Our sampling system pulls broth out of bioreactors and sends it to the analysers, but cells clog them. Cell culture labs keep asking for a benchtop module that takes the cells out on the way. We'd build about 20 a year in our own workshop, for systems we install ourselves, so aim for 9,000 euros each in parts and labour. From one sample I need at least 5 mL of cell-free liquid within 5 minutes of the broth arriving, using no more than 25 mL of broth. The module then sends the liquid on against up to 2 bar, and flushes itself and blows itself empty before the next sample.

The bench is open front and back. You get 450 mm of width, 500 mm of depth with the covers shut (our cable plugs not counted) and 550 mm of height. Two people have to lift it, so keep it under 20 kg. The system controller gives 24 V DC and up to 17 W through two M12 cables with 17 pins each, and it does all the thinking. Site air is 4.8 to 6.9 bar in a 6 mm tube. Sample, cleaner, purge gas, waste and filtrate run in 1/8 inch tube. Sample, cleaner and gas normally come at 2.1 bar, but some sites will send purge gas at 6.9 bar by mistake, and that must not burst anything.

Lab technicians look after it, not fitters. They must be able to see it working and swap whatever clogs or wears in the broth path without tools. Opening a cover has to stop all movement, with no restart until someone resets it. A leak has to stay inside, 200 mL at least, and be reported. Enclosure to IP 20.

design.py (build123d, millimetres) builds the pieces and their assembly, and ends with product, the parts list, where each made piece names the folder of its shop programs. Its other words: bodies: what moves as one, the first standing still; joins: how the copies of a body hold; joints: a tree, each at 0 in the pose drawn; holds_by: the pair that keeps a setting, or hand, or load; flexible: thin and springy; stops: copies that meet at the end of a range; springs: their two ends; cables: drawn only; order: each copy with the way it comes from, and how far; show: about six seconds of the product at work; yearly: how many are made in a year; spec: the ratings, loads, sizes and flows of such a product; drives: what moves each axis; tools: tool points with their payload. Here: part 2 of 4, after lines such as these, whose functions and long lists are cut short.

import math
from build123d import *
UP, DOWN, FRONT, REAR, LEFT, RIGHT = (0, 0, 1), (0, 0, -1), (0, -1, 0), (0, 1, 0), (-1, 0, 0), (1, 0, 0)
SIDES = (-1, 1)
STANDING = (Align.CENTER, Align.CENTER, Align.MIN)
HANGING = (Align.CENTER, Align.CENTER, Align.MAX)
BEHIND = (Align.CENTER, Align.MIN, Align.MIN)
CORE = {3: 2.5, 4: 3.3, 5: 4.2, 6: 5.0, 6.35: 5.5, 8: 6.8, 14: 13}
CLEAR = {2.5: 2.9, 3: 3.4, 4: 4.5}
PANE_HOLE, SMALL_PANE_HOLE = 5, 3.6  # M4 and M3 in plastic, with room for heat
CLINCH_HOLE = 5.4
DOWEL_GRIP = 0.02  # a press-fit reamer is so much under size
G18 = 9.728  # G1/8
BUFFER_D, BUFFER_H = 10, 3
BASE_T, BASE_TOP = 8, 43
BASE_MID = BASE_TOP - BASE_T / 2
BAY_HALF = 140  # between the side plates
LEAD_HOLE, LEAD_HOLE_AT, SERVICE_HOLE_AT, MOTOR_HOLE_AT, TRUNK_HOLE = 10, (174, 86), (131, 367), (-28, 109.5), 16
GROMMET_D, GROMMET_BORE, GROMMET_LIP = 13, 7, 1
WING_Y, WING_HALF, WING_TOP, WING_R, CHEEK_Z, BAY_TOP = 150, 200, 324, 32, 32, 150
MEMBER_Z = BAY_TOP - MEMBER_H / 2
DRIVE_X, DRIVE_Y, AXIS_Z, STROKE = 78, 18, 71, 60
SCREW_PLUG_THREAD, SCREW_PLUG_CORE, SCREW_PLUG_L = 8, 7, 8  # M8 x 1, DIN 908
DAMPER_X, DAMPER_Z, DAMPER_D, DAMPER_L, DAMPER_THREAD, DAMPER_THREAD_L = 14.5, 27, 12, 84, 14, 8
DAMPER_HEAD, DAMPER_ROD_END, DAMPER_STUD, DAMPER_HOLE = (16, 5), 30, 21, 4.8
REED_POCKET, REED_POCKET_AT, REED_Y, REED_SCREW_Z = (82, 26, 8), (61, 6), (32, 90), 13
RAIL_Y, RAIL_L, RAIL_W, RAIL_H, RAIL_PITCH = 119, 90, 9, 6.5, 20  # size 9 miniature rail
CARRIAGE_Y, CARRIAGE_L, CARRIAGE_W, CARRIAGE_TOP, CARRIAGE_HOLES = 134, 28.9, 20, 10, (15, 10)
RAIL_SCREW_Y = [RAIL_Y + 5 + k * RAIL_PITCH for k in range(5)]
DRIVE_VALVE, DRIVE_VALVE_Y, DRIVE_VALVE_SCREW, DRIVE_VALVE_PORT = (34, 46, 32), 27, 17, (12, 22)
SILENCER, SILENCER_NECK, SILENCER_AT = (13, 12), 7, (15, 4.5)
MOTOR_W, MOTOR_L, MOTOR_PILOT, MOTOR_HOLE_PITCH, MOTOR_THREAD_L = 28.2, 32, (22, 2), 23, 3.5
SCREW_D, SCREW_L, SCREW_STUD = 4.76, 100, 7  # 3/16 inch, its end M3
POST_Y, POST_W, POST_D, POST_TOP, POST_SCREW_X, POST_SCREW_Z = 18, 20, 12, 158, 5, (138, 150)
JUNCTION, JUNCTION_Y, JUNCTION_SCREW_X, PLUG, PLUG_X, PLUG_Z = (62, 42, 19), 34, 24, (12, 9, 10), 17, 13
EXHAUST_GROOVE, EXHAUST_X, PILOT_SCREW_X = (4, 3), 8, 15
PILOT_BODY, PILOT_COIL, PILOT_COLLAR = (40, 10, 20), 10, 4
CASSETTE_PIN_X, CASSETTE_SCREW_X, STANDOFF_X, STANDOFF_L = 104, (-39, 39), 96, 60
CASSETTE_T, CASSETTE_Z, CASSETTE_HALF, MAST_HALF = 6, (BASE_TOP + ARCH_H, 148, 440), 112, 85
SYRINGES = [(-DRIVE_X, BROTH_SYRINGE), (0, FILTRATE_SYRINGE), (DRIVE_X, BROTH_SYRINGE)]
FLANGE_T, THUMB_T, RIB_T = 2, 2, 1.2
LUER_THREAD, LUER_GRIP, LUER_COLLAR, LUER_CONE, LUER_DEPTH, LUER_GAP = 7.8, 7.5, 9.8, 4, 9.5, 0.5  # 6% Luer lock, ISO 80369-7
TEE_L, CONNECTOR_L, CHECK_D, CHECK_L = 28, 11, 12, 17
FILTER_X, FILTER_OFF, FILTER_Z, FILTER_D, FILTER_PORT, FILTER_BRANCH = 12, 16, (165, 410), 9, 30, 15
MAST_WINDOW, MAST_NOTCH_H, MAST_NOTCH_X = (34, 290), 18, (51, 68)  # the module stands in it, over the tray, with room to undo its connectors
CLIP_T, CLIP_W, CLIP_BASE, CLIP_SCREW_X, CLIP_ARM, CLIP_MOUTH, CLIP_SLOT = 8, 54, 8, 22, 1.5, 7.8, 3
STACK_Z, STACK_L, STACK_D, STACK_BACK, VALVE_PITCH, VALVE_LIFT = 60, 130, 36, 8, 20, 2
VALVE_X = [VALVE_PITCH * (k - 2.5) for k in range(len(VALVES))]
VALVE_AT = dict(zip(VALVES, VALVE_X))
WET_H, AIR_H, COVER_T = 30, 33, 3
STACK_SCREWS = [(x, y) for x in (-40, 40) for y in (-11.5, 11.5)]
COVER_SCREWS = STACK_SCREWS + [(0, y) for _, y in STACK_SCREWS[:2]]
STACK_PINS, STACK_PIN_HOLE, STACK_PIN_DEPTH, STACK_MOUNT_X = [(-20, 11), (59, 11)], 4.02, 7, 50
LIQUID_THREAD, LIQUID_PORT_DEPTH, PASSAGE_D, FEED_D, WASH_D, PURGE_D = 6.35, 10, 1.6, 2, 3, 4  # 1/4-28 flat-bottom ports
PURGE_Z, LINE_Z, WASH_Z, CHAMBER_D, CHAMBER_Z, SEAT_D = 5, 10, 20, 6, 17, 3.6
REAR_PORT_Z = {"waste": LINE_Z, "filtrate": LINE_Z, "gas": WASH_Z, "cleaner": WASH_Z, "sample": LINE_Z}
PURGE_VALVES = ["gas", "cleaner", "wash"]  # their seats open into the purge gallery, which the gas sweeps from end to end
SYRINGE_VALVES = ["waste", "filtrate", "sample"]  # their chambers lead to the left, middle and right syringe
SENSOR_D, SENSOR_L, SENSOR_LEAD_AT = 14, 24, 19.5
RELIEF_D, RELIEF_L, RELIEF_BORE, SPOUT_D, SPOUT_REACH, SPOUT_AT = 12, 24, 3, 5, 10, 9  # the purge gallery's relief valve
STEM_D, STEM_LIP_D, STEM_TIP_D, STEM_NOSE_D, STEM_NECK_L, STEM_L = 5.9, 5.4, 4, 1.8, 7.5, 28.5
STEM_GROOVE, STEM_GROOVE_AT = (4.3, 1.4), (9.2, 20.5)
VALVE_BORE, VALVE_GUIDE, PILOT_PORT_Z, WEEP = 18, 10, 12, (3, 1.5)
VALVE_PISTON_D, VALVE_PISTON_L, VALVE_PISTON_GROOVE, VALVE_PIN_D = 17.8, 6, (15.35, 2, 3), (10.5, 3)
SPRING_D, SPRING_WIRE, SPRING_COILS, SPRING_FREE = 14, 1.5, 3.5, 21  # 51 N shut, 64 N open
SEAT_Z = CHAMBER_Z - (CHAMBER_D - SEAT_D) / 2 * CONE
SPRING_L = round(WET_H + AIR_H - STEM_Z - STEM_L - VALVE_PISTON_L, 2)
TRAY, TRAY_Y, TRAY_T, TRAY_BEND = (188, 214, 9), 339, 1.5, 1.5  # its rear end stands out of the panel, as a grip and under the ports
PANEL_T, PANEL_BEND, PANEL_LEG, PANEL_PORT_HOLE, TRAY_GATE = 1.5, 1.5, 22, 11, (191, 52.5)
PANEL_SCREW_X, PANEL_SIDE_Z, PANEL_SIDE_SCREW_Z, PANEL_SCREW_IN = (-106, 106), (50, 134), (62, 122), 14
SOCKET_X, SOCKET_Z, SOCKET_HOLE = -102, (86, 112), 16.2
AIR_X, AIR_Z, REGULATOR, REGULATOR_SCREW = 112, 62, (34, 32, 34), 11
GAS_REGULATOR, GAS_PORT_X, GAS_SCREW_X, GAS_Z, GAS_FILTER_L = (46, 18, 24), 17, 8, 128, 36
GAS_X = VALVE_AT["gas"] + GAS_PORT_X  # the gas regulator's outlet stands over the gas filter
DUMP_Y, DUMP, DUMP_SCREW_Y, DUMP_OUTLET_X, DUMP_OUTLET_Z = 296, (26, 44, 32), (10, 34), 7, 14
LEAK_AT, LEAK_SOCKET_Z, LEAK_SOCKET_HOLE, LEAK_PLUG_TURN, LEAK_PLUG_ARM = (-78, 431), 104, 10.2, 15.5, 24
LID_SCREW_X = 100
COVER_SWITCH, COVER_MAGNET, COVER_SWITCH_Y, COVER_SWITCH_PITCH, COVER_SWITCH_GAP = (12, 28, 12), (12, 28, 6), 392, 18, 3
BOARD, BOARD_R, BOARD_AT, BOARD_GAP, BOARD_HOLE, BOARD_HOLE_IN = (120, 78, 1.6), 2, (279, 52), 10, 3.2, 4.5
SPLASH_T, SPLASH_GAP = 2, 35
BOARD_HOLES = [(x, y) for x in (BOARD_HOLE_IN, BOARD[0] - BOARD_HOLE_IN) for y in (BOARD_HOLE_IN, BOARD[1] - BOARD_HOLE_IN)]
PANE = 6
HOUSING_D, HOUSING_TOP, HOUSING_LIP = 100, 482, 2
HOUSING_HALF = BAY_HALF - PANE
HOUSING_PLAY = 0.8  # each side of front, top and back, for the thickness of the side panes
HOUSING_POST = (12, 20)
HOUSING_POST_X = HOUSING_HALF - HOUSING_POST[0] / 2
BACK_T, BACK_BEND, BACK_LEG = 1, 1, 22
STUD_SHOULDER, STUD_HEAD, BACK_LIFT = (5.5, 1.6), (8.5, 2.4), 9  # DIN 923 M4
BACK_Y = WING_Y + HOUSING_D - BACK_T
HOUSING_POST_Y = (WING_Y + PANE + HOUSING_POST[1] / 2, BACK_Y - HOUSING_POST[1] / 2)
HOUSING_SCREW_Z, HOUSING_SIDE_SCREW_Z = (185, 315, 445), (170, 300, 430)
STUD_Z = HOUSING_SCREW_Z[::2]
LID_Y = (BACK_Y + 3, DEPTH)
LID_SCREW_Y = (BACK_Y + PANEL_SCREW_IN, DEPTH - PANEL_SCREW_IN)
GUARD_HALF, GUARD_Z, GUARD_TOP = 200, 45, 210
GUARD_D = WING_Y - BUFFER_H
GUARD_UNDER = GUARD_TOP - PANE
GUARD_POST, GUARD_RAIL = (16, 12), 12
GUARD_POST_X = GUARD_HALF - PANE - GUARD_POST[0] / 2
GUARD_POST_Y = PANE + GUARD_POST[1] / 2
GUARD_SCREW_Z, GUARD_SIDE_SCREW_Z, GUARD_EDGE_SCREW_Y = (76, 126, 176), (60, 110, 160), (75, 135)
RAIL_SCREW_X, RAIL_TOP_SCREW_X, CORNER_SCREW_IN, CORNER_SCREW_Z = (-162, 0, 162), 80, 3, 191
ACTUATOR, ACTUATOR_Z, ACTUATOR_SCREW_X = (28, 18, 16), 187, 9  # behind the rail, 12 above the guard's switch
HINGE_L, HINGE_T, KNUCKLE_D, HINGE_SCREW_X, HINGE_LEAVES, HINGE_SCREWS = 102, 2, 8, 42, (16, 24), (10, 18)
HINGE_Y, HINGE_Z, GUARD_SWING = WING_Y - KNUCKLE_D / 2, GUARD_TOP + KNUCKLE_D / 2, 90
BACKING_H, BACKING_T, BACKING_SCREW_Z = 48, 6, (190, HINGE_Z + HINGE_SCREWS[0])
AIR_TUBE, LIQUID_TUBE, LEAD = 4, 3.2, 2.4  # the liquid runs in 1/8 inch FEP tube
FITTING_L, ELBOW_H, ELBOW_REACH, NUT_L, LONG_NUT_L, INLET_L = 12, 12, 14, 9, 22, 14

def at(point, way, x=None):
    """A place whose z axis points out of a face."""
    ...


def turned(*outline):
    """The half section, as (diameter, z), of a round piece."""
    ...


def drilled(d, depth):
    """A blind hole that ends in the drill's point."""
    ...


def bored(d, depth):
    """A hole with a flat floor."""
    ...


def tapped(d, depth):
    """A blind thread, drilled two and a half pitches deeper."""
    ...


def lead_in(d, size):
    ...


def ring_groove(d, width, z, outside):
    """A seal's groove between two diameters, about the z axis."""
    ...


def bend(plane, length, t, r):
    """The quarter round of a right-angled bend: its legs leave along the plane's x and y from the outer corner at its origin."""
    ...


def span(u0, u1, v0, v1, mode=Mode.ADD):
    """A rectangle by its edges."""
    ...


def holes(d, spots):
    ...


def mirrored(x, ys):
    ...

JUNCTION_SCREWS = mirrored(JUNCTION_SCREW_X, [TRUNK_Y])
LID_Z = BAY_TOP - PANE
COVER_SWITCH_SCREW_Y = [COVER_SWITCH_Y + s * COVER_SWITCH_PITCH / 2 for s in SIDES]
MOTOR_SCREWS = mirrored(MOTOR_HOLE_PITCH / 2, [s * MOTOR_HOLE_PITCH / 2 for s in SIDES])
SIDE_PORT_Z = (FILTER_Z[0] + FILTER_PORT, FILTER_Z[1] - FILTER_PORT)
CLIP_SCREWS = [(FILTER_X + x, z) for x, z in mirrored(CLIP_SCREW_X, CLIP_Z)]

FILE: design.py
def make_cassette_plate():
    """Shuts the flanges into the crossbar and carries the fibre module. Drawn lying, its y the height above the bench."""
    with BuildPart() as plate:
        with BuildSketch() as plan:
            span(-CASSETTE_HALF, CASSETTE_HALF, *CASSETTE_Z[:2])
            span(-MAST_HALF, MAST_HALF, *CASSETTE_Z[1:])
            fillet(plan.vertices(), 6)
            for x, syringe in SYRINGES:
                with Locations((x, CASSETTE_Z[0])):
                    SlotCenterToCenter(2 * (AXIS_Z - CASSETTE_Z[0]), syringe["stem"] + 1, rotation=90, mode=Mode.SUBTRACT)
            holes(PANE_HOLE, [(x, AXIS_Z) for x in CASSETTE_SCREW_X] + mirrored(STANDOFF_X, [MEMBER_Z]))
            holes(CLEAR[3], CLIP_SCREWS)
            with Locations((FILTER_X, sum(FILTER_Z) / 2)):
                RectangleRounded(*MAST_WINDOW, 6, mode=Mode.SUBTRACT)
            for x, z in zip(MAST_NOTCH_X, SIDE_PORT_Z):
                with Locations(((FILTER_X + x) / 2, z)):
                    RectangleRounded(x - FILTER_X, MAST_NOTCH_H, 6, mode=Mode.SUBTRACT)
        extrude(amount=CASSETTE_T)
    return plate.part


def make_filter_clip():
    """Bridges the mast's window. Two arms spring over the fibre module, which lies on the z axis, and press it into a saddle"""
    r, root = FILTER_D / 2, FILTER_OFF - CLIP_BASE
    with BuildPart() as clip:
        with BuildSketch() as plan:
            span(-CLIP_W / 2, CLIP_W / 2, root, FILTER_OFF)
            span(-r - CLIP_ARM, r + CLIP_ARM, -r, FILTER_OFF)
            fillet(plan.vertices().group_by(Axis.Y)[1].sort_by(Axis.X)[1:3], CLIP_SLOT / 2)
            Circle(r, mode=Mode.SUBTRACT)
            span(-CLIP_MOUTH / 2, CLIP_MOUTH / 2, -FILTER_D, 0, Mode.SUBTRACT)
            for s in SIDES:
                span(s * r, s * (r - CLIP_SLOT), 0, root - CLIP_SLOT / 2, Mode.SUBTRACT)
            holes(CLIP_SLOT, mirrored(r - CLIP_SLOT / 2, [root - CLIP_SLOT / 2]))
            Polygon((-CLIP_MOUTH / 2, -2.5), (-CLIP_MOUTH / 2 - 1, -FILTER_D / 2), (CLIP_MOUTH / 2 + 1, -FILTER_D / 2), (CLIP_MOUTH / 2, -2.5), align=None, mode=Mode.SUBTRACT)
        extrude(amount=CLIP_T / 2, both=True)
        with Locations(*[at((s * CLIP_SCREW_X, FILTER_OFF, 0), REAR) for s in SIDES]):
            bored(3, CLIP_BASE)  # M3
    return clip.part


# ---------------------------------------------------------------- fluid valves


def liquid_port():
    bored(CORE[LIQUID_THREAD], LIQUID_PORT_DEPTH)
    bored(LIQUID_THREAD, LIQUID_PORT_DEPTH - 1.5)


def make_valve_block():
    """Waste, filtrate and sample pass their seats between a rear port and a syringe's front port. Gas and cleaner go down through theirs into the purge gallery,
    which leads out to the module's shell, and up through the wash valve and past the sample stem to the broth side. No broth gets into it"""
    with BuildPart() as block:
        Box(STACK_L, STACK_D, WET_H, align=STANDING)
        with Locations(*[(x, 0, WET_H) for x in VALVE_X]):
            drilled(CHAMBER_D, WET_H - CHAMBER_Z)
            lead_in(CHAMBER_D, 0.5)
        for name, x in VALVE_AT.items():
            with Locations((x, 0, WET_H)):
                drilled(PASSAGE_D, WET_H - (PURGE_Z if name in PURGE_VALVES else LINE_Z))
        with Locations(*[(x, 0, SEAT_Z) for x in VALVE_X]):
            lead_in(PASSAGE_D, (SEAT_D - PASSAGE_D) / 2)  # the seat
        for name, z in REAR_PORT_Z.items():
            with Locations(at((VALVE_AT[name], STACK_D / 2, z), REAR)):
                liquid_port()
                drilled(FEED_D, STACK_D / 2 + (1 if z == LINE_Z else -1))
        with Locations(*[at((VALVE_AT[name], -STACK_D / 2, WASH_Z), FRONT) for name in SYRINGE_VALVES], at((VALVE_X[-1], -STACK_D / 2, PURGE_Z), FRONT)):
            liquid_port()
            drilled(FEED_D, STACK_D / 2 - 1)
        with Locations(at((STACK_L / 2, 0, WASH_Z), RIGHT)):
            liquid_port()
            drilled(WASH_D, STACK_L / 2 - VALVE_AT["wash"] - 1)
        with Locations(*[at((s * STACK_L / 2, 0, PURGE_Z), (s, 0, 0)) for s in SIDES]):
            liquid_port()
        with Locations(at((STACK_L / 2, 0, PURGE_Z), RIGHT, REAR)):
            bored(PURGE_D, STACK_L)
        with Locations(*STACK_SCREWS):
            Hole(PANE_HOLE / 2)
        with Locations((*STACK_PINS[0], WET_H)):
            drilled(STACK_PIN_HOLE, STACK_PIN_DEPTH)
            lead_in(STACK_PIN_HOLE, 0.4)
        with BuildSketch(Plane.XY.offset(WET_H)):
            with Locations(STACK_PINS[1]):
                SlotCenterToCenter(2, STACK_PIN_HOLE)
        extrude(amount=-STACK_PIN_DEPTH, mode=Mode.SUBTRACT)
    return block.part


def make_air_block():
    """Six small cylinders; a weep groove under each parts liquid from air. Its back seats on the rear panel"""
    with BuildPart() as block:
        with Locations((0, -STACK_D / 2)):
            Box(STACK_L, STACK_D + STACK_BACK, AIR_H, align=BEHIND)
        with Locations(*[(x, 0, AIR_H) for x in VALVE_X]):
            bored(CHAMBER_D, AIR_H)
            bored(VALVE_BORE, AIR_H - VALVE_GUIDE)
            lead_in(VALVE_BORE, 0.8)
        with Locations(*[(x, 0, VALVE_GUIDE) for x in VALVE_X]):
            lead_in(CHAMBER_D, 0.5)
        with Locations(*[(x, -STACK_D / 2) for x in VALVE_X]):
            Box(WEEP[0], STACK_D + STACK_BACK, WEEP[1], align=BEHIND, mode=Mode.SUBTRACT)
        with Locations(*[at((x, -STACK_D / 2, PILOT_PORT_Z), FRONT) for x in VALVE_X]):
            tapped(5, 5.3)
            drilled(FEED_D, (STACK_D - VALVE_BORE) / 2 + 1)
        with Locations(*[(x, y, AIR_H) for x, y in COVER_SCREWS]):
            tapped(4, 12.5)
        with Locations(*[at((x, y, 0), DOWN) for x, y in STACK_SCREWS], *[at((s * STACK_MOUNT_X, STACK_D / 2 + STACK_BACK, AIR_H / 2), REAR) for s in SIDES]):
            tapped(4, 10.5)
        with Locations(*[at((x, y, 0), DOWN) for x, y in STACK_PINS]):
            bored(4 - DOWEL_GRIP, AIR_H)  # through, so that they are reamed with the guides
            lead_in(4 - DOWEL_GRIP, 0.4)
    return block.part


def make_spring_cover():
    """Bears the springs and ends the lift; the pins show through its vents"""
    with BuildPart() as cover:
        with BuildSketch():
            RectangleRounded(STACK_L, STACK_D, 2)
            holes(CLEAR[4], COVER_SCREWS)
            with Locations(*[(x, 0) for x in VALVE_X]):
                SlotOverall(VALVE_BORE, VALVE_PIN_D[1] + 1, rotation=90, mode=Mode.SUBTRACT)
        extrude(amount=COVER_T)
    return cover.part


SPRING_SEAT_Z = STEM_L + VALVE_PISTON_L
VALVE_STOP_Z = SPRING_SEAT_Z + SPRING_L - VALVE_LIFT
VALVE_PIN_Z = SPRING_SEAT_Z + SPRING_L + COVER_T + 1


def make_valve_stem():
    """Stem and piston in one. Its tip, on z = 0, shuts the seat; the lip under its first seal is thin, so that the wash reaches the seal.
    Its hub guides the spring and meets the cover when open"""
    hub, pin = VALVE_PIN_D
    with BuildPart() as stem:
        revolve(turned((0, 0), (STEM_NOSE_D, 0), (STEM_TIP_D, (STEM_TIP_D - STEM_NOSE_D) / 2), (STEM_TIP_D, STEM_NECK_L - (STEM_LIP_D - STEM_TIP_D) / 2), (STEM_LIP_D, STEM_NECK_L),
                       (STEM_LIP_D, STEM_GROOVE_AT[0]), (STEM_D, STEM_GROOVE_AT[0]), (STEM_D, STEM_L), (VALVE_PISTON_D - 0.8, STEM_L), (VALVE_PISTON_D, STEM_L + 0.4),
                       (VALVE_PISTON_D, SPRING_SEAT_Z), (hub, SPRING_SEAT_Z), (hub, VALVE_STOP_Z), (pin, VALVE_STOP_Z), (pin, VALVE_PIN_Z - 0.4), (pin - 0.8, VALVE_PIN_Z), (0, VALVE_PIN_Z)), Axis.Z)
        for z in STEM_GROOVE_AT:
            ring_groove(*STEM_GROOVE, z, CHAMBER_D)
        ring_groove(*VALVE_PISTON_GROOVE[:2], STEM_L + VALVE_PISTON_GROOVE[2], VALVE_BORE)
    return stem.part


def make_valve_spring():
    with BuildPart() as spring:
        Cylinder(SPRING_D / 2, SPRING_L, align=STANDING)
        Hole(SPRING_D / 2 - SPRING_WIRE)
    return spring.part


# ---------------------------------------------------------------- rear bay


def make_drip_tray():
    """Lies under every wet joint: the syringes' mouths, the fibre module, the tees and the valves. It pulls out through the rear panel"""
    length, width, height = TRAY  # the four corners are welded tight; they are drawn open, as they leave the brake
    zone = TRAY_BEND + TRAY_T
    with BuildPart() as tray:
        Box(length - 2 * zone, width - 2 * zone, TRAY_T, align=STANDING)
        for angle, reach, run in ((0, length, width), (90, width, length), (180, length, width), (270, width, length)):
            out = Vector(1, 0, 0).rotate(Axis.Z, angle)
            side = Plane(out * reach / 2, -out, Vector(UP).cross(out))
            bend(side, run - 2 * zone - 0.4, TRAY_T, TRAY_BEND)
            with BuildSketch(side):
                span(0, TRAY_T, zone, height)
            extrude(amount=run / 2 - TRAY_T - 0.15, both=True)
    return tray.part


PANEL_HALF = BAY_HALF - PANEL_BEND - PANEL_T
REGULATOR_SCREWS = [(AIR_X + s * REGULATOR_SCREW, AIR_Z + s * REGULATOR_SCREW) for s in SIDES]
GAS_SCREWS = [(GAS_X + s * GAS_SCREW_X, GAS_Z) for s in SIDES]  # over the air block, which seats on the panel
STACK_MOUNTS = mirrored(STACK_MOUNT_X, [STACK_Z + WET_H + AIR_H / 2])


def make_rear_panel():
    """All services pass here. Its outer face lies on y = 0"""
    zone = PANEL_BEND + PANEL_T
    with BuildPart() as panel:
        with BuildSketch(Plane.XZ) as web:
            span(-PANEL_HALF, PANEL_HALF, CHEEK_Z, LID_Z - zone)
            span(-TRAY_GATE[0] / 2, TRAY_GATE[0] / 2, CHEEK_Z, TRAY_GATE[1], Mode.SUBTRACT)
            fillet(web.vertices(), 2)
            holes(CLEAR[4], [(x, BASE_MID) for x in PANEL_SCREW_X] + REGULATOR_SCREWS + GAS_SCREWS + STACK_MOUNTS)
            holes(SOCKET_HOLE, [(SOCKET_X, z) for z in SOCKET_Z])
            holes(17, [(AIR_X, AIR_Z)])
            holes(LEAK_SOCKET_HOLE, [(LEAK_AT[0], LEAK_SOCKET_Z)])
            holes(PANEL_PORT_HOLE, [(VALVE_AT[name], STACK_Z + z) for name, z in REAR_PORT_Z.items()])
        extrude(amount=PANEL_T)
        bend(Plane((0, 0, LID_Z), FRONT, RIGHT), 2 * (PANEL_HALF - 8), PANEL_T, PANEL_BEND)
        with BuildSketch(Plane.XY.offset(LID_Z)) as shelf:
            span(8 - PANEL_HALF, PANEL_HALF - 8, -PANEL_LEG, -zone)
            fillet(shelf.vertices().group_by(Axis.Y)[0], 3)
            holes(CLINCH_HOLE, mirrored(LID_SCREW_X, [-PANEL_SCREW_IN]))
        extrude(amount=-PANEL_T)
        for s in SIDES:
            bend(Plane((s * BAY_HALF, 0, sum(PANEL_SIDE_Z) / 2), (-s, 0, 0), (0, 0, s)), PANEL_SIDE_Z[1] - PANEL_SIDE_Z[0], PANEL_T, PANEL_BEND)
            with BuildSketch(Plane.YZ.offset(s * BAY_HALF)) as leg:
                span(-PANEL_LEG, -zone, *PANEL_SIDE_Z)
                fillet(leg.vertices().group_by(Axis.X)[0], 3)
                holes(CLINCH_HOLE, [(-PANEL_SCREW_IN, z) for z in PANEL_SIDE_SCREW_Z])
            extrude(amount=-s * PANEL_T)
    return panel.part


def pane(u0, u1, v0, v1, spots=(), small=(), notches=()):
    """A clear pane, drawn lying, with its screw holes. Notches are open to the side edges, and let their screws shift."""
    with BuildPart() as sheet:
        with BuildSketch():
            span(u0, u1, v0, v1)
            holes(PANE_HOLE, spots)
            holes(SMALL_PANE_HOLE, small)
            for u, v in notches:
                with Locations((math.copysign(u1, u), v)):
                    SlotCenterToCenter(2 * (u1 - abs(u) + HOUSING_PLAY), PANE_HOLE, mode=Mode.SUBTRACT)
        extrude(amount=PANE)
    return sheet.part


COVER_MAGNET_X = BAY_HALF - 1 - COVER_MAGNET[0] / 2
COVER_MAGNET_SCREWS = [(COVER_MAGNET_X, y) for y in COVER_SWITCH_SCREW_Y]


def make_rear_lid():
    """Makes one cover with the back wall; two thumb screws free it for a change of the cassette, and its magnet then leaves the stop loop's switch"""
    return pane(1 - BAY_HALF, BAY_HALF - 1, *LID_Y, mirrored(LID_SCREW_X, LID_SCREW_Y), small=COVER_MAGNET_SCREWS)


def make_splash_cover():
    """Stands between the board and the liquid lines, and drains into the tray"""
    with BuildPart() as cover:
        with BuildSketch():
            RectangleRounded(*BOARD[:2], BOARD_R, align=Align.MIN)
            holes(SMALL_PANE_HOLE, BOARD_HOLES)
        extrude(amount=SPLASH_T)
    return cover.part


def make_interface_board():
    """Ten coil drivers, the stepper's driver and the self-holding stop relay"""
    with BuildPart() as board:
        with BuildSketch():
            RectangleRounded(*BOARD[:2], BOARD_R, align=Align.MIN)
            holes(BOARD_HOLE, BOARD_HOLES)
        extrude(amount=BOARD[2])
    return board.part


# ---------------------------------------------------------------- tall housing

PANE_HALF = HOUSING_HALF - HOUSING_PLAY


def make_housing_front():
    return pane(-PANE_HALF, PANE_HALF, BAY_TOP, HOUSING_TOP, mirrored(HINGE_SCREW_X, BACKING_SCREW_Z), notches=mirrored(HOUSING_POST_X, HOUSING_SCREW_Z))


def make_housing_side():
    return pane(WING_Y, WING_Y + HOUSING_D, BAY_TOP, HOUSING_TOP + HOUSING_LIP, [(y, z) for y in HOUSING_POST_Y for z in HOUSING_SIDE_SCREW_Z])


def make_housing_top():
    return pane(-PANE_HALF, PANE_HALF, WING_Y + PANE, BACK_Y, notches=mirrored(HOUSING_POST_X, HOUSING_POST_Y))


def make_housing_post():
    """The same in all four corners; the face toward -y takes the front pane or the back wall."""
    height = HOUSING_TOP - PANE - BAY_TOP
    with BuildPart() as post:
        Box(*HOUSING_POST, height, align=STANDING)
        with Locations((0, 0, height), *[at((0, -HOUSING_POST[1] / 2, z - BAY_TOP), FRONT) for z in HOUSING_SCREW_Z]):
            tapped(4, 8.5)
        with Locations(*[at((HOUSING_POST[0] / 2, 0, z - BAY_TOP), RIGHT) for z in HOUSING_SIDE_SCREW_Z]):
            bored(4, HOUSING_POST[0])  # M4
    return post.part


def make_housing_back():
    """Polished; it hangs on four studs, and its foot bears the rear lid. Its front face lies on y = 0."""
    zone, half, foot = BACK_BEND + BACK_T, PANE_HALF, LID_Z - BACK_T
    with BuildPart() as back:
        with BuildSketch(Plane.XZ) as wall:
            span(-half, half, foot + zone, HOUSING_TOP)
            fillet(wall.vertices().group_by(Axis.Y)[-1], 2)
            for x, z in mirrored(HOUSING_POST_X, STUD_Z):  # keyholes, open to the edge
                with Locations((x, z - BACK_LIFT)):
                    Rectangle(STUD_HEAD[0] + 2.5, STUD_HEAD[0] + 2.5, mode=Mode.SUBTRACT)
                span(x - math.copysign(STUD_SHOULDER[0] / 2 + HOUSING_PLAY, x), math.copysign(half, x), z - BACK_LIFT, z + STUD_SHOULDER[0] / 2, Mode.SUBTRACT)
        extrude(amount=-BACK_T)
        bend(Plane((0, 0, foot), REAR, RIGHT), 2 * half, BACK_T, BACK_BEND)
        with BuildSketch(Plane.XY.offset(foot)) as shelf:
            span(-half, half, zone, BACK_LEG)
            fillet(shelf.vertices().group_by(Axis.Y)[-1], 3)
            holes(CLINCH_HOLE, mirrored(LID_SCREW_X, [PANEL_SCREW_IN]))
        extrude(amount=BACK_T)
    return back.part


BACKING_Z = sum(BACKING_SCREW_Z) / 2


def make_hinge_backing():
    """Spreads the hinge's load over the front pane."""
    with BuildPart() as backing:
        with BuildSketch():
            RectangleRounded(HINGE_L, BACKING_H, 2)
            holes(4, mirrored(HINGE_SCREW_X, [z - BACKING_Z for z in BACKING_SCREW_Z]))  # M4
        extrude(amount=BACKING_T)
    return backing.part


# ---------------------------------------------------------------- guard

GUARD_TOP_SCREWS = mirrored(GUARD_POST_X, [GUARD_POST_Y]) + mirrored(RAIL_TOP_SCREW_X, [GUARD_POST_Y])
GUARD_EDGE_SCREWS = mirrored(GUARD_HALF - PANE / 2, GUARD_EDGE_SCREW_Y)
GUARD_HINGE_SCREWS = mirrored(HINGE_SCREW_X, [HINGE_Y - HINGE_SCREWS[1]])
GUARD_RAIL_Z = GUARD_UNDER - GUARD_RAIL / 2
GUARD_FRONT_SCREWS = mirrored(GUARD_POST_X, GUARD_SCREW_Z) + mirrored(GUARD_POST_X - CORNER_SCREW_IN, [CORNER_SCREW_Z]) + [(x, GUARD_RAIL_Z) for x in RAIL_SCREW_X]


def make_guard_top():
    return pane(-GUARD_HALF, GUARD_HALF, 0, GUARD_D, GUARD_TOP_SCREWS + GUARD_HINGE_SCREWS, small=GUARD_EDGE_SCREWS)


def make_guard_front():
    return pane(-GUARD_HALF, GUARD_HALF, GUARD_Z, GUARD_UNDER, GUARD_FRONT_SCREWS)


def make_guard_side():
    with BuildPart() as side:
        add(pane(PANE, GUARD_D, GUARD_Z, GUARD_UNDER, [(GUARD_POST_Y, z) for z in GUARD_SIDE_SCREW_Z]))
        with Locations(*[at((y, GUARD_UNDER, PANE / 2), REAR) for y in GUARD_EDGE_SCREW_Y]):
            tapped(3, 11)
    return side.part


def make_guard_post():
    """Drawn for the right; turned about, it serves the left."""
    height = GUARD_UNDER - GUARD_Z
    with BuildPart() as post:
        Box(*GUARD_POST, height, align=STANDING)
        with Locations((0, 0, height)):
            tapped(4, 8.5)
        with Locations(*[at((x, -GUARD_POST[1] / 2, z - GUARD_Z), FRONT) for x, z in (*((0, z) for z in GUARD_SCREW_Z), (-CORNER_SCREW_IN, CORNER_SCREW_Z))]):
            bored(4, GUARD_POST[1])  # M4
        with Locations(*[at((GUARD_POST[0] / 2, 0, z - GUARD_Z), RIGHT) for z in GUARD_SIDE_SCREW_Z]):
            bored(4, GUARD_POST[0])  # M4
    return post.part


GUARD_RAIL_L = 2 * GUARD_POST_X - GUARD_POST[0] - 1


def make_guard_rail():
    """Stiffens the front edge and carries the actuator of the guard's switch."""
    with BuildPart() as rail:
        Box(GUARD_RAIL_L, GUARD_RAIL, GUARD_RAIL)
        with Locations(*[at((x, -GUARD_RAIL / 2, 0), FRONT) for x in RAIL_SCREW_X], *[(s * RAIL_TOP_SCREW_X, 0, GUARD_RAIL / 2) for s in SIDES]):
            bored(4, GUARD_RAIL)  # M4
        with Locations(*[at((s * ACTUATOR_SCREW_X, GUARD_RAIL / 2, 0), REAR) for s in SIDES]):
            tapped(3, 8)
    return rail.part


# ---------------------------------------------------------------- standard parts


def hexagon(across, height, z=0, mode=Mode.ADD):
    with BuildSketch(Plane.XY.offset(z)) as outline:
        RegularPolygon(across / 2, 6, major_radius=False)
    extrude(outline.sketch, amount=height, mode=mode)


def make_cap_screw(d, length):
    """ISO 4762"""
    head, key = {2.5: (4.5, 2), 3: (5.5, 2.5), 4: (7, 3)}[d]
    with BuildPart() as screw:
        revolve(turned((0, -length), (0.78 * d, -length), (d, 0.12 * d - length), (d, 0), (head, 0), (head, 0.9 * d), (0.9 * head, d), (0, d)), Axis.Z)
        hexagon(key, -0.55 * d, d, Mode.SUBTRACT)
    return screw.part


def make_button_screw(d, length):
    """ISO 7380"""
    head, key = 1.9 * d, {3: 2, 4: 2.5}[d]
    with BuildPart() as screw:
        with BuildSketch(Plane.XZ):
            with BuildLine():
                Polyline((0.4 * d, 0.55 * d), (0, 0.55 * d), (0, -length), (0.39 * d, -length), (d / 2, 0.12 * d - length), (d / 2, 0), (head / 2, 0), (head / 2, 0.08 * d))
                RadiusArc((head / 2, 0.08 * d), (0.4 * d, 0.55 * d), -1.2 * d)
            make_face()
        revolve(axis=Axis.Z)
        hexagon(key, -0.35 * d, 0.55 * d, Mode.SUBTRACT)
    return screw.part


def make_sunk_screw(d, length):
    """ISO 10642"""
    with BuildPart() as screw:
        revolve(turned((0, -length), (0.8 * d, -length), (d, 0.1 * d - length), (d, -0.62 * d), (2.24 * d, 0), (0, 0)), Axis.Z)
        hexagon(2.5, -0.4 * d, 0, Mode.SUBTRACT)
    return screw.part


def make_set_screw(d, length):
    """ISO 4026"""
    with BuildPart() as screw:
        revolve(turned((0, -length), (d - 1.2, -length), (d, 0.6 - length), (d, 0), (0, 0)), Axis.Z)
        hexagon(d / 2, -0.39 * length, 0, Mode.SUBTRACT)
    return screw.part


def make_hex_bolt(length):
    """ISO 4017 M4"""
    with BuildPart() as bolt:
        Cylinder(2, length, align=HANGING)
        hexagon(7, 2.8)
    return bolt.part


def make_nut(d, across, height):
    with BuildPart() as nut:
        hexagon(across, height)
        Hole(d / 2)
    return nut.part


def make_lock_nut():
    """ISO 10511 M4"""
    with BuildPart() as nut:
        hexagon(7, 3.2)
        with Locations((0, 0, 3.2)):
            Cone(3.3, 2.8, 1.8, align=STANDING)
        Hole(2)
    return nut.part


def make_ring(outside, bore, height):
    """A washer or ring magnet."""
    with BuildPart() as ring:
        Cylinder(outside / 2, height, align=STANDING)
        Hole(bore / 2)
    return ring.part


def make_pin(d, length, edge):
    """A dowel or disc magnet."""
    with BuildPart() as pin:
        Cylinder(d / 2, length, align=STANDING)
        chamfer(pin.edges().filter_by(GeomType.CIRCLE), edge)
    return pin.part


def make_clinch_nut():
    with BuildPart() as nut:
        revolve(turned((4, -0.9), (CLINCH_HOLE, -0.9), (CLINCH_HOLE, 0), (7.9, 0), (7.9, 2), (4, 2)), Axis.Z)
    return nut.part


def make_o_ring(bore, cord):
    with BuildPart() as ring:
        Torus((bore + cord) / 2, cord / 2)
    return ring.part


def make_buffer():
    with BuildPart() as buffer:
        Cone(0.42 * BUFFER_D, BUFFER_D / 2, BUFFER_H, align=HANGING)
    return buffer.part


def make_grommet():
    """Slit, so that it goes over a lead once the plug is through."""
    under = -BASE_T - GROMMET_LIP
    with BuildPart() as grommet:
        revolve(turned((GROMMET_BORE, under), (GROMMET_D, under), (GROMMET_D, -BASE_T), (LEAD_HOLE, -BASE_T), (LEAD_HOLE, 0), (GROMMET_D, 0),
                       (GROMMET_D, GROMMET_LIP), (GROMMET_BORE, GROMMET_LIP)), Axis.Z)
    return grommet.part


def make_thumb_screw(length):
    """DIN 464 M4"""
    with BuildPart() as screw:
        revolve(turned((0, -length), (3.2, -length), (4, 0.4 - length), (4, 0), (8, 0), (8, 6), (15.2, 6), (16, 6.4), (16, 9.1), (15.2, 9.5), (0, 9.5)), Axis.Z)
        with Locations((0, 0, 6)), PolarLocations(8.1, 24):
            Cylinder(0.45, 3.5, align=STANDING, mode=Mode.SUBTRACT)
    return screw.part


def make_shoulder_screw():
    """ISO 7379 6 x 20, M5"""
    with BuildPart() as screw:
        revolve(turned((0, -9.5), (4, -9.5), (5, -9), (5, -2), (3.8, -2), (3.8, 0), (6, 0), (6, 20), (10, 20), (10, 24.5), (0, 24.5)), Axis.Z)
        hexagon(3, -2.4, 24.5, Mode.SUBTRACT)
    return screw.part


def make_wall_stud():
    """DIN 923 M4"""
    (shoulder, length), (head, height) = STUD_SHOULDER, STUD_HEAD
    with BuildPart() as stud:
        revolve(turned((0, -5), (3.2, -5), (4, -4.6), (4, 0), (shoulder, 0), (shoulder, length), (head, length), (head, length + height - 0.4), (head - 0.8, length + height), (0, length + height)), Axis.Z)
        with Locations((0, 0, length + height)):
            Box(head, 1.2, 1.2, align=HANGING, mode=Mode.SUBTRACT)
    return stud.part


def make_cover_standoff():
    with BuildPart() as standoff:
        hexagon(5.5, SPLASH_GAP)
        Cylinder(1.5, 6, align=HANGING)
        with Locations((0, 0, SPLASH_GAP)):
            bored(3, 6)
    return standoff.part


def make_levelling_foot():
    with BuildPart() as foot:
        revolve(turned((0, 4), (30, 4), (30, 6), (14, 13), (8, 13), (8, BASE_TOP), (0, BASE_TOP)), Axis.Z)
        hexagon(12, 5, 13)
    return foot.part


def make_levelling_pad():
    with BuildPart() as pad:
        Cylinder(14, 4, align=STANDING)
    return pad.part


def rail_section(play):
    w, waist, h = RAIL_W / 2 + play, 3.7 + play, RAIL_H
    half = [(w, 0), (w, 0.45 * h), (waist, 0.58 * h), (waist, 0.68 * h), (w, 0.8 * h), (w, h + play)]
    with BuildSketch(Plane.XZ) as section:
        Polygon(*half, *[(-x, z) for x, z in reversed(half)], align=None)
    return section.sketch


def make_rail():
    with BuildPart() as rail:
        extrude(rail_section(0), amount=RAIL_L, dir=REAR)
        with Locations(*[(0, y - RAIL_Y, RAIL_H) for y in RAIL_SCREW_Y]):
            CounterBoreHole(1.75, 3, 3.5)
    return rail.part


def make_carriage():
    with BuildPart() as carriage:
        with Locations((0, 0, 2)):
            Box(CARRIAGE_W, CARRIAGE_L - 10, CARRIAGE_TOP - 2, align=STANDING)
            Box(CARRIAGE_W - 0.6, CARRIAGE_L, CARRIAGE_TOP - 2.4, align=STANDING)
        extrude(rail_section(0.05), amount=CARRIAGE_L, both=True, mode=Mode.SUBTRACT)
        with Locations((0, 0, CARRIAGE_TOP)), GridLocations(*CARRIAGE_HOLES, 2, 2):
            bored(3, 3)
    return carriage.part

# ---------------------------------------------------------------- bought air parts


def make_push_in(thread=5, tube=AIR_TUBE, across=8, length=FITTING_L, stud=4):
    with BuildPart() as fitting:
        revolve(turned((0, -stud), (thread, -stud), (thread, 0), (across, 0), (across, length - 2), (tube + 2, length - 2), (tube + 2, length - 1),
                       (tube + 3.5, length - 1), (tube + 3.5, length), (0, length)), Axis.Z)
        hexagon(across + 0.02, 3.5)
        with Locations((0, 0, length)):
            bored(tube + 0.1, length - 3)
            bored(tube - 1.5, length + stud)
    return fitting.part


def make_push_in_elbow():
    """A banjo: a key tightens it from above. Its arm swivels, and points along x."""
    with BuildPart() as elbow:
        revolve(turned((0, -4), (5, -4), (5, 0), (7.6, 0), (7.6, ELBOW_H + 3), (6, ELBOW_H + 4.2), (0, ELBOW_H + 4.2)), Axis.Z)
        hexagon(2.5, -2, ELBOW_H + 4.2, Mode.SUBTRACT)
        with Locations(at((0, 0, ELBOW_H), RIGHT)):
            Cylinder(3.7, ELBOW_REACH - 2, align=STANDING)
            Cylinder(3, ELBOW_REACH, align=STANDING)
        with Locations(at((ELBOW_REACH, 0, ELBOW_H), RIGHT)):
            Cylinder(3.75, 1, align=HANGING)
            bored(AIR_TUBE + 0.1, 9)
            bored(2.4, ELBOW_REACH)
        with Locations((0, 0, ELBOW_H + 1.5)):
            bored(2.6, ELBOW_H + 5.5)
    return elbow.part


def make_screw_plug():
    """DIN 908"""
    with BuildPart() as plug:
        revolve(turned((0, -SCREW_PLUG_L), (SCREW_PLUG_CORE, -SCREW_PLUG_L), (SCREW_PLUG_THREAD, 0.5 - SCREW_PLUG_L), (SCREW_PLUG_THREAD, 0), (12, 0), (12, 2.6), (11.2, 3), (0, 3)), Axis.Z)
        hexagon(4, -4, 3, Mode.SUBTRACT)
    return plug.part


DAMPER_PISTON = (-73, -65)  # drawn in


def make_damper():
    """An oil cartridge whose head seats on z = 0. Its rod sets the rate, turned when fully drawn out."""
    with BuildPart() as damper:
        revolve(turned((0, -DAMPER_L), (DAMPER_D - 1, -DAMPER_L), (DAMPER_D, 0.5 - DAMPER_L), (DAMPER_D, -DAMPER_THREAD_L), (DAMPER_THREAD, -DAMPER_THREAD_L), (DAMPER_THREAD, 0), (0, 0)), Axis.Z)
        hexagon(*DAMPER_HEAD)
        with Locations((0, 0, DAMPER_HEAD[1])):
            bored(4.1, 12)
        with Locations((0, 0, DAMPER_PISTON[1] + STROKE + 1)):
            bored(10, DAMPER_PISTON[1] - DAMPER_PISTON[0] + STROKE + 2)
    return damper.part


def make_damper_rod():
    low, high = DAMPER_PISTON
    with BuildPart() as rod:
        revolve(turned((0, low), (9.9, low), (9.9, high), (4, high), (4, DAMPER_ROD_END - 0.4), (3.2, DAMPER_ROD_END), (0, DAMPER_ROD_END)), Axis.Z)
    return rod.part


def make_silencer():
    d, length = SILENCER
    with BuildPart() as silencer:
        revolve(turned((0, -4), (5, -4), (5, 0), (8, 0), (8, SILENCER_NECK), (d, SILENCER_NECK), (d, SILENCER_NECK + length), (0, SILENCER_NECK + length)), Axis.Z)
        fillet(silencer.edges().group_by(Axis.Z)[-1], 3)
    return silencer.part


DRIVE_VALVE_PORTS = [((1, s * DRIVE_VALVE_PORT[0]), RIGHT) for s in SIDES] + [((-1, 0), LEFT)]  # exhaust, supply, outlet
DRIVE_VALVE_VENTS = [(DRIVE_VALVE[0] / 2, s * SILENCER_AT[0], SILENCER_AT[1]) for s in SIDES]  # of its pilot stage; the rear one stays shut
DRIVE_VALVE_LEAD_Z = 10


def make_drive_valve():
    width, depth, height = DRIVE_VALVE
    with BuildPart() as valve:
        Box(width, depth, height, align=STANDING)
        chamfer(valve.edges(), 0.6)
        with Locations(*[(0, s * DRIVE_VALVE_SCREW, height) for s in SIDES]):
            CounterBoreHole(CLEAR[3] / 2, 3.1, 7)
        with Locations(*[at((x * width / 2, y, DRIVE_VALVE_PORT[1]), way) for (x, y), way in DRIVE_VALVE_PORTS], *[at(vent, RIGHT) for vent in DRIVE_VALVE_VENTS]):
            bored(5, 6)
        with Locations(at((width / 2, 0, DRIVE_VALVE_LEAD_Z), RIGHT)):
            Cylinder(3, 3, align=STANDING)
        with Locations(*[at((width / 2 - 4, s * depth / 2, z), (0, s, 0)) for s in SIDES for z in (7, height - 7)]):
            bored(4, 1)  # the sunk screws of its end plate
    return valve.part


PILOT_OUTLET_X = -PILOT_BODY[0] / 2 - PILOT_COLLAR
PILOT_OUTLET_Z = PILOT_BODY[2] / 2
PILOT_LEAD_X = (PILOT_BODY[0] + PILOT_COIL) / 2 + 1


def make_pilot_valve():
    """Its coil lies toward +x, its push-in outlet toward -x."""
    length, width, height = PILOT_BODY
    with BuildPart() as valve:
        Box(length, width, height, align=STANDING)
        with Locations(((length + PILOT_COIL) / 2, 0, 1)):
            Box(PILOT_COIL, width - 1, height - 2, align=STANDING)
        fillet(valve.edges().filter_by(Axis.X).filter_by(lambda e: e.center().Z > height / 2), 1.5)
        with Locations(*[(s * PILOT_SCREW_X, 0, height) for s in SIDES]):
            CounterBoreHole(CLEAR[3] / 2, 3.1, 5)
        with Locations((0, 0, height)):
            Cylinder(2.5, 0.8, align=STANDING)  # manual override
        with Locations(at((PILOT_OUTLET_X, 0, PILOT_OUTLET_Z), LEFT)):
            Cylinder(3.75, PILOT_COLLAR, align=HANGING)
            bored(AIR_TUBE + 0.1, 5)
    return valve.part


def make_regulator():
    """Its inlet face, on y = 0, seats on the rear panel."""
    width, depth, height = REGULATOR
    with BuildPart() as regulator:
        Box(width, depth, height, align=(Align.CENTER, Align.MAX, Align.CENTER))
        chamfer(regulator.edges().filter_by(Axis.Y), 1)
        with Locations((0, -depth / 2, height / 2)):
            Cylinder(12, 22, align=STANDING)
        with Locations((0, -depth / 2, height / 2 + 22)):
            Cylinder(14, 16, align=STANDING)  # the sealed cap over its setting screw
        with Locations(at((0, 0, 0), REAR), at((0, -depth, 0), FRONT)):
            bored(G18, 8)
        with Locations(*[at((x - AIR_X, 0, z - AIR_Z), REAR) for x, z in REGULATOR_SCREWS]):
            bored(4, 9)
    return regulator.part


def make_gas_regulator():
    """Keeps a site's 6.9 bar off the gas filter. Its seat lies on y = 0, and both tubes push in from the rear"""
    width, depth, height = GAS_REGULATOR
    with BuildPart() as regulator:
        Box(width, depth, height, align=(Align.CENTER, Align.MIN, Align.CENTER))
        chamfer(regulator.edges().filter_by(Axis.Y), 1)
        with Locations(at((0, depth, 0), REAR)):
            Cylinder(9, 16, align=STANDING)  # the sealed cap over its setting screw
        with Locations(*[at((s * GAS_PORT_X, depth + PILOT_COLLAR, 0), REAR) for s in SIDES]):
            Cylinder(3.75, PILOT_COLLAR, align=HANGING)
            bored(LIQUID_TUBE + 0.1, 10)
        with Locations(*[at((s * GAS_SCREW_X, 0, 0), FRONT) for s in SIDES]):
            bored(4, 9)
    return regulator.part


DUMP_COIL, PRESSURE_SWITCH_Y, PRESSURE_SWITCH_H = (22, 22, 28), 10, 26


def make_dump_valve():
    """Vents the whole module when its coil drops. Its outlet face lies on y = 0."""
    width, depth, height = DUMP
    with BuildPart() as valve:
        Box(width, depth, height, align=BEHIND)
        with Locations((0, depth - DUMP_COIL[1], height)):
            Box(*DUMP_COIL, align=BEHIND)
        chamfer(valve.edges().filter_by(Axis.Z), 1)
        with Locations(at((width / 2, depth / 2, height / 2), RIGHT)):
            Cylinder(5, 4, align=STANDING)  # silencer
        with Locations(at((0, depth, AIR_Z - BASE_TOP), REAR)):
            bored(G18, 8)
        with Locations((0, PRESSURE_SWITCH_Y, height), *[at((s * DUMP_OUTLET_X, 0, DUMP_OUTLET_Z), FRONT) for s in SIDES]):
            bored(5, 6)
        with Locations(*[at((0, y, 0), DOWN) for y in DUMP_SCREW_Y]):
            bored(4, 10)
    return valve.part


def make_pressure_switch():
    with BuildPart() as switch:
        revolve(turned((0, -4), (5, -4), (5, 0), (13, 0), (13, 6), (16, 6), (16, PRESSURE_SWITCH_H - 4), (6, PRESSURE_SWITCH_H), (0, PRESSURE_SWITCH_H)), Axis.Z)
        hexagon(14, 6)
    return switch.part


# ---------------------------------------------------------------- bought liquid parts


# The half section of a male Luer lock, from its collar's root to its cone's mouth; the female's rim lies on z = 0.
MALE_LUER = [(LUER_COLLAR, LUER_GAP), (LUER_COLLAR, -LUER_GRIP), (LUER_THREAD, -LUER_GRIP), (LUER_THREAD, LUER_GAP), (LUER_CONE, LUER_GAP), (LUER_CONE, -LUER_DEPTH), (2, -LUER_DEPTH)]


def make_barrel(syringe):
    """The flange's outer face lies on z = 0, the Luer lock points up."""
    bore, barrel, end = syringe["bore"], syringe["barrel"], syringe["length"]
    with BuildPart() as part:
        with BuildSketch():
            SlotOverall(*syringe["flange"])
            Circle(bore / 2, mode=Mode.SUBTRACT)
        extrude(amount=FLANGE_T)
        revolve(turned((bore, 0), (barrel, 0), (barrel, end), *[(d, end + LUER_GAP - z) for d, z in MALE_LUER], (2, end - 1.5), (bore, end - 1.5)), Axis.Z)
    return part.part


def make_plunger(syringe):
    end = syringe["plunger"]
    with BuildPart() as plunger:
        Cylinder(syringe["thumb"] / 2, THUMB_T, align=STANDING)
        with PolarLocations(0, 2, start_angle=45, angular_range=180):
            Box(syringe["stem"], RIB_T, end - 7, align=STANDING)
        with Locations((0, 0, end)):
            Cylinder(syringe["bore"] / 2 - 0.02, 7, align=HANGING)
    return plunger.part


TEE_PORTS = [((0, 0, 0), DOWN), ((0, 0, TEE_L), UP), ((TEE_L / 2, 0, TEE_L / 2), RIGHT)]  # syringe, valve block, module


def make_luer_tee():
    """Three female Luer locks."""
    with BuildPart() as tee:
        with Locations(*[at(*port) for port in TEE_PORTS]):
            Cylinder(LUER_THREAD / 2, TEE_L / 2, align=HANGING)
        with Locations(*[at(*port) for port in TEE_PORTS]):
            bored(LUER_CONE, LUER_DEPTH)
            bored(2, TEE_L / 2)
    return tee.part


def make_luer_connector():
    """A male Luer lock, whose nut draws a ferrule tight on the tube."""
    with BuildPart() as connector:
        revolve(turned(*MALE_LUER, (2, 2), (LIQUID_TUBE + 0.1, 2), (LIQUID_TUBE + 0.1, CONNECTOR_L), (7, CONNECTOR_L), (7, 3), (LUER_COLLAR, 3)), Axis.Z)
        hexagon(8, 5, CONNECTOR_L - 6)
        with Locations((0, 0, CONNECTOR_L)):
            bored(LIQUID_TUBE + 0.1, CONNECTOR_L - 2)
    return connector.part


def make_check_valve():
    """It lets liquid and gas pass from its female Luer lock to its male one."""
    floor = CHECK_L - LUER_DEPTH
    with BuildPart() as valve:
        revolve(turned(*MALE_LUER, (2, floor), (LUER_CONE, floor), (LUER_CONE, CHECK_L), (LUER_THREAD, CHECK_L), (LUER_THREAD, floor), (CHECK_D, floor - 1), (CHECK_D, 2)), Axis.Z)
    return valve.part


FILTER_L = FILTER_Z[1] - FILTER_Z[0]
FILTER_PORTS = [((0, 0, 0), DOWN), ((0, 0, FILTER_L), UP), *(((FILTER_BRANCH, 0, z - FILTER_Z[0]), RIGHT) for z in SIDE_PORT_Z)]


def make_fibre_module():
    """Broth runs through from end to end. Filtrate leaves the shell by the lower side port; cleaner and gas come in by the upper. All four are female Luer locks."""
    half = [(0, 0), (LUER_THREAD, 0), (LUER_THREAD, 9), (11, 9), (11, 17), (8, 17), (8, 20), (12, 20), (12, 40), (FILTER_D, 43)]
    with BuildPart() as module:
        revolve(turned(*half, *[(d, FILTER_L - z) for d, z in reversed(half)]), Axis.Z)
        with Locations(*[at(*port) for port in FILTER_PORTS[2:]]):
            Cylinder(LUER_THREAD / 2, FILTER_BRANCH, align=HANGING)
        Hole(1.25)
        with Locations(*[at(*port) for port in FILTER_PORTS]):
            bored(LUER_CONE, LUER_DEPTH)
    return module.part


def make_tube_nut(length):
    """A flangeless nut with its ferrule, which seals on the port's floor at z = 0."""
    top = LIQUID_PORT_DEPTH + length
    with BuildPart() as nut:
        revolve(turned((2, 0), (5.2, 0), (5.2, 2.5), (LIQUID_THREAD, 2.5), (LIQUID_THREAD, top - 7), (9.5, top - 7), (9.5, top), (LIQUID_TUBE + 0.1, top),
                       (LIQUID_TUBE + 0.1, 0.5), (2, 0.5)), Axis.Z)
    return nut.part


def make_port_plug():
    """It seals on the port's floor at z = 0."""
    top = LIQUID_PORT_DEPTH + NUT_L
    with BuildPart() as plug:
        revolve(turned((0, 0), (5.2, 0), (5.2, 2.5), (LIQUID_THREAD, 2.5), (LIQUID_THREAD, top - 7), (9.5, top - 7), (9.5, top), (0, top)), Axis.Z)
    return plug.part


def make_relief_valve():
    """Keeps gas and cleaner under the fibre module's rating. Its nose seals on the port's floor at z = 0; its spout swivels, and points along x"""
    body, seat, top = (LIQUID_PORT_DEPTH + z for z in (2, SPOUT_AT - SPOUT_D / 2, RELIEF_L))
    with BuildPart() as valve:
        revolve(turned((RELIEF_BORE, 0), (5.2, 0), (5.2, 2.5), (LIQUID_THREAD, 2.5), (LIQUID_THREAD, body), (RELIEF_D, body), (RELIEF_D, top - 1), (RELIEF_D - 2, top),
                       (0, top), (0, seat), (RELIEF_BORE, seat)), Axis.Z)
        with Locations(at((SPOUT_REACH, 0, LIQUID_PORT_DEPTH + SPOUT_AT), RIGHT)):
            Cylinder(SPOUT_D / 2, SPOUT_REACH - RELIEF_BORE, align=HANGING)
            bored(RELIEF_BORE, SPOUT_REACH)
    return valve.part


SENSOR_TOP = LIQUID_PORT_DEPTH + SENSOR_L


def make_pressure_sensor():
    """The line runs straight through it. Its nose seals on the port's floor at z = 0, and its lead leaves toward +x."""
    with BuildPart() as sensor:
        revolve(turned((PASSAGE_D, 0), (5.2, 0), (5.2, 2.5), (LIQUID_THREAD, 2.5), (LIQUID_THREAD, LIQUID_PORT_DEPTH + 2), (SENSOR_D, LIQUID_PORT_DEPTH + 2),
                       (SENSOR_D, SENSOR_TOP), (PASSAGE_D, SENSOR_TOP)), Axis.Z)
        with Locations(at((SENSOR_D / 2 - 1, 0, LIQUID_PORT_DEPTH + SENSOR_LEAD_AT), RIGHT)):
            Cylinder(2, 2, align=STANDING)
        with Locations((0, 0, SENSOR_TOP)):
            liquid_port()
    return sensor.part


def make_gas_filter():
    with BuildPart() as housing:
        revolve(turned((2, 0), (5.2, 0), (5.2, 2.5), (LIQUID_THREAD, 2.5), (LIQUID_THREAD, 20), (17, 22), (17, 26), (7.8, 28), (7.8, GAS_FILTER_L), (4, GAS_FILTER_L), (4, 26), (2, 24)), Axis.Z)
    return housing.part


# ---------------------------------------------------------------- bought electric parts and hinge


def make_filtrate_motor():
    """Its face lies on z = 0. The nut in its rotor drives the screw through it."""
    with BuildPart() as motor:
        Box(MOTOR_W, MOTOR_W, MOTOR_L, align=HANGING)
        chamfer(motor.edges().filter_by(Axis.Z), 1.5)
        Cylinder(MOTOR_PILOT[0] / 2, MOTOR_PILOT[1], align=STANDING)
        Hole(SCREW_D / 2 + 0.03)
        with Locations(*MOTOR_SCREWS):
            bored(2.5, MOTOR_THREAD_L)
    return motor.part


def make_filtrate_screw():
    """The end of its stud lies on z = 0."""
    with BuildPart() as screw:
        revolve(turned((0, -SCREW_L), (SCREW_D - 1, -SCREW_L), (SCREW_D, 0.5 - SCREW_L), (SCREW_D, -SCREW_STUD), (3, -SCREW_STUD), (3, -0.3), (2.4, 0), (0, 0)), Axis.Z)
    return screw.part


def make_reed_switch():
    """Seats on z = 0, with its screw at +y."""
    with BuildPart() as switch:
        Box(18, 7, 6, align=STANDING)
        Box(9, REED_SCREW_Z + 4, 2, align=BEHIND)
        with Locations((0, REED_SCREW_Z)):
            Hole(CLEAR[3] / 2)
    return switch.part


GUARD_SWITCH_H, GUARD_SWITCH_TAB = 17, (6, 26)


def make_guard_switch():
    """Sits on the post, with a tab down its back."""
    with BuildPart() as switch:
        Box(POST_W, POST_D + GUARD_SWITCH_TAB[0], GUARD_SWITCH_H, align=BEHIND)
        chamfer(switch.edges().group_by(Axis.Z)[-1], 1)
        with Locations((0, POST_D, -GUARD_SWITCH_TAB[1])):
            Box(POST_W, *GUARD_SWITCH_TAB, align=BEHIND)
        with Locations(*[at((x, POST_D, z - POST_TOP), FRONT) for x, z in mirrored(POST_SCREW_X, POST_SCREW_Z)]):
            bored(3, GUARD_SWITCH_TAB[0])
    return switch.part


def make_switch_actuator():
    """Its seat lies on y = 0, its magnet faces down."""
    with BuildPart() as actuator:
        Box(*ACTUATOR, align=BEHIND)
        chamfer(actuator.edges().filter_by(Axis.Y), 1)
        with Locations(*[at((s * ACTUATOR_SCREW_X, 0, GUARD_RAIL_Z - ACTUATOR_Z), FRONT) for s in SIDES]):
            bored(CLEAR[3], ACTUATOR[1])
    return actuator.part


def make_cover_switch():
    """Its seat lies on x = 0."""
    with BuildPart() as switch:
        Box(*COVER_SWITCH, align=(Align.MAX, Align.CENTER, Align.CENTER))
        chamfer(switch.edges().filter_by(Axis.X), 1)
        with Locations(*[at((0, y - COVER_SWITCH_Y, 0), RIGHT) for y in COVER_SWITCH_SCREW_Y]):
            bored(3, 8)
    return switch.part


def make_cover_magnet():
    """Its seat lies on z = 0."""
    with BuildPart() as magnet:
        Box(*COVER_MAGNET, align=HANGING)
        chamfer(magnet.edges().filter_by(Axis.Z), 1)
        with Locations(*[(0, y - COVER_SWITCH_Y) for y in COVER_SWITCH_SCREW_Y]):
            bored(3, COVER_MAGNET[2])
    return magnet.part


def make_junction_box():
    with BuildPart() as box:
        Box(*JUNCTION, align=BEHIND)
        fillet(box.edges().filter_by(Axis.Z), 2)
        with Locations(*[(x, y - JUNCTION_Y, JUNCTION[2]) for x, y in JUNCTION_SCREWS]):
            CounterBoreHole(CLEAR[4] / 2, 4.2, JUNCTION[2] - 6)
        with Locations(*[at((s * PLUG_X, 0, PLUG_Z), FRONT, RIGHT) for s in SIDES]):
            Box(8, 6, 6, align=HANGING, mode=Mode.SUBTRACT)
    return box.part


def make_sensor_plug():
    with BuildPart() as plug:
        Box(*PLUG, align=(Align.CENTER, Align.MAX, Align.CENTER))
        chamfer(plug.edges().filter_by(Axis.Y), 0.8)
        Box(8.04, 5.5, 6.04, align=(Align.CENTER, Align.MIN, Align.CENTER))
    return plug.part


LEAK_H = 9


def make_leak_sensor():
    with BuildPart() as sensor:
        Cylinder(11, LEAK_H, align=STANDING)
        chamfer(sensor.edges().group_by(Axis.Z)[-1], 2)
    return sensor.part


def make_leak_socket():
    """M8, A-coded, 3 pins; its flange seats on z = 0."""
    with BuildPart() as socket:
        revolve(turned((0, -15), (5, -15), (5, -12), (10, -12), (10, 0), (13, 0), (13, 3), (8, 3), (8, -4), (5.4, -4), (5.4, 2.5), (0, 2.5)), Axis.Z)
        with Locations((0, 0, 2.5)), PolarLocations(1.7, 3):
            bored(1, 6)
    return socket.part


def make_leak_plug():
    """M8, angled, drawn about its socket; its lead leaves toward +x."""
    with BuildPart() as plug:
        revolve(turned((5.6, -3.5), (8, -3.5), (8, 3), (10, 3), (10, 7.5), (12.5, 7.5), (12.5, LEAK_PLUG_TURN + 5), (10, LEAK_PLUG_TURN + 6.25), (0, LEAK_PLUG_TURN + 6.25), (0, 3), (5.6, 3)), Axis.Z)
        with Locations(at((0, 0, LEAK_PLUG_TURN), RIGHT)):
            Cylinder(5.4, LEAK_PLUG_ARM, align=STANDING)
    return plug.part


M12_PINS = [(3.25, 11), (1.7, 5), (0, 1)]  # radius and count of each circle


def make_socket():
    """M12, A-coded, 17 pins; its flange seats on z = 0."""
    with BuildPart() as socket:
        revolve(turned((0, -19), (8, -19), (8, -15), (16, -15), (16, 0), (20, 0), (20, 4), (12, 4), (12, -5), (8.4, -5), (8.4, 3.5), (0, 3.5)), Axis.Z)
        with Locations((0, 0, 3.5)):
            for circle in M12_PINS:
                with PolarLocations(*circle):
                    bored(0.9, 6)
    return socket.part


def make_supply_plug():
    """M12, A-coded, 17 pins, male, so that the live cable's end has no bare pins; its flange seats on z = 0."""
    with BuildPart() as plug:
        revolve(turned((0, -19), (8, -19), (8, -15), (16, -15), (16, 0), (20, 0), (20, 4), (12, 4), (12, 14), (8.6, 14), (8.6, 5), (0, 5)), Axis.Z)
        with Locations((0, 0, 5)):
            for circle in M12_PINS:
                with PolarLocations(*circle):
                    Cylinder(0.3, 6, align=STANDING)
    return plug.part


HINGE_KNUCKLES = 5
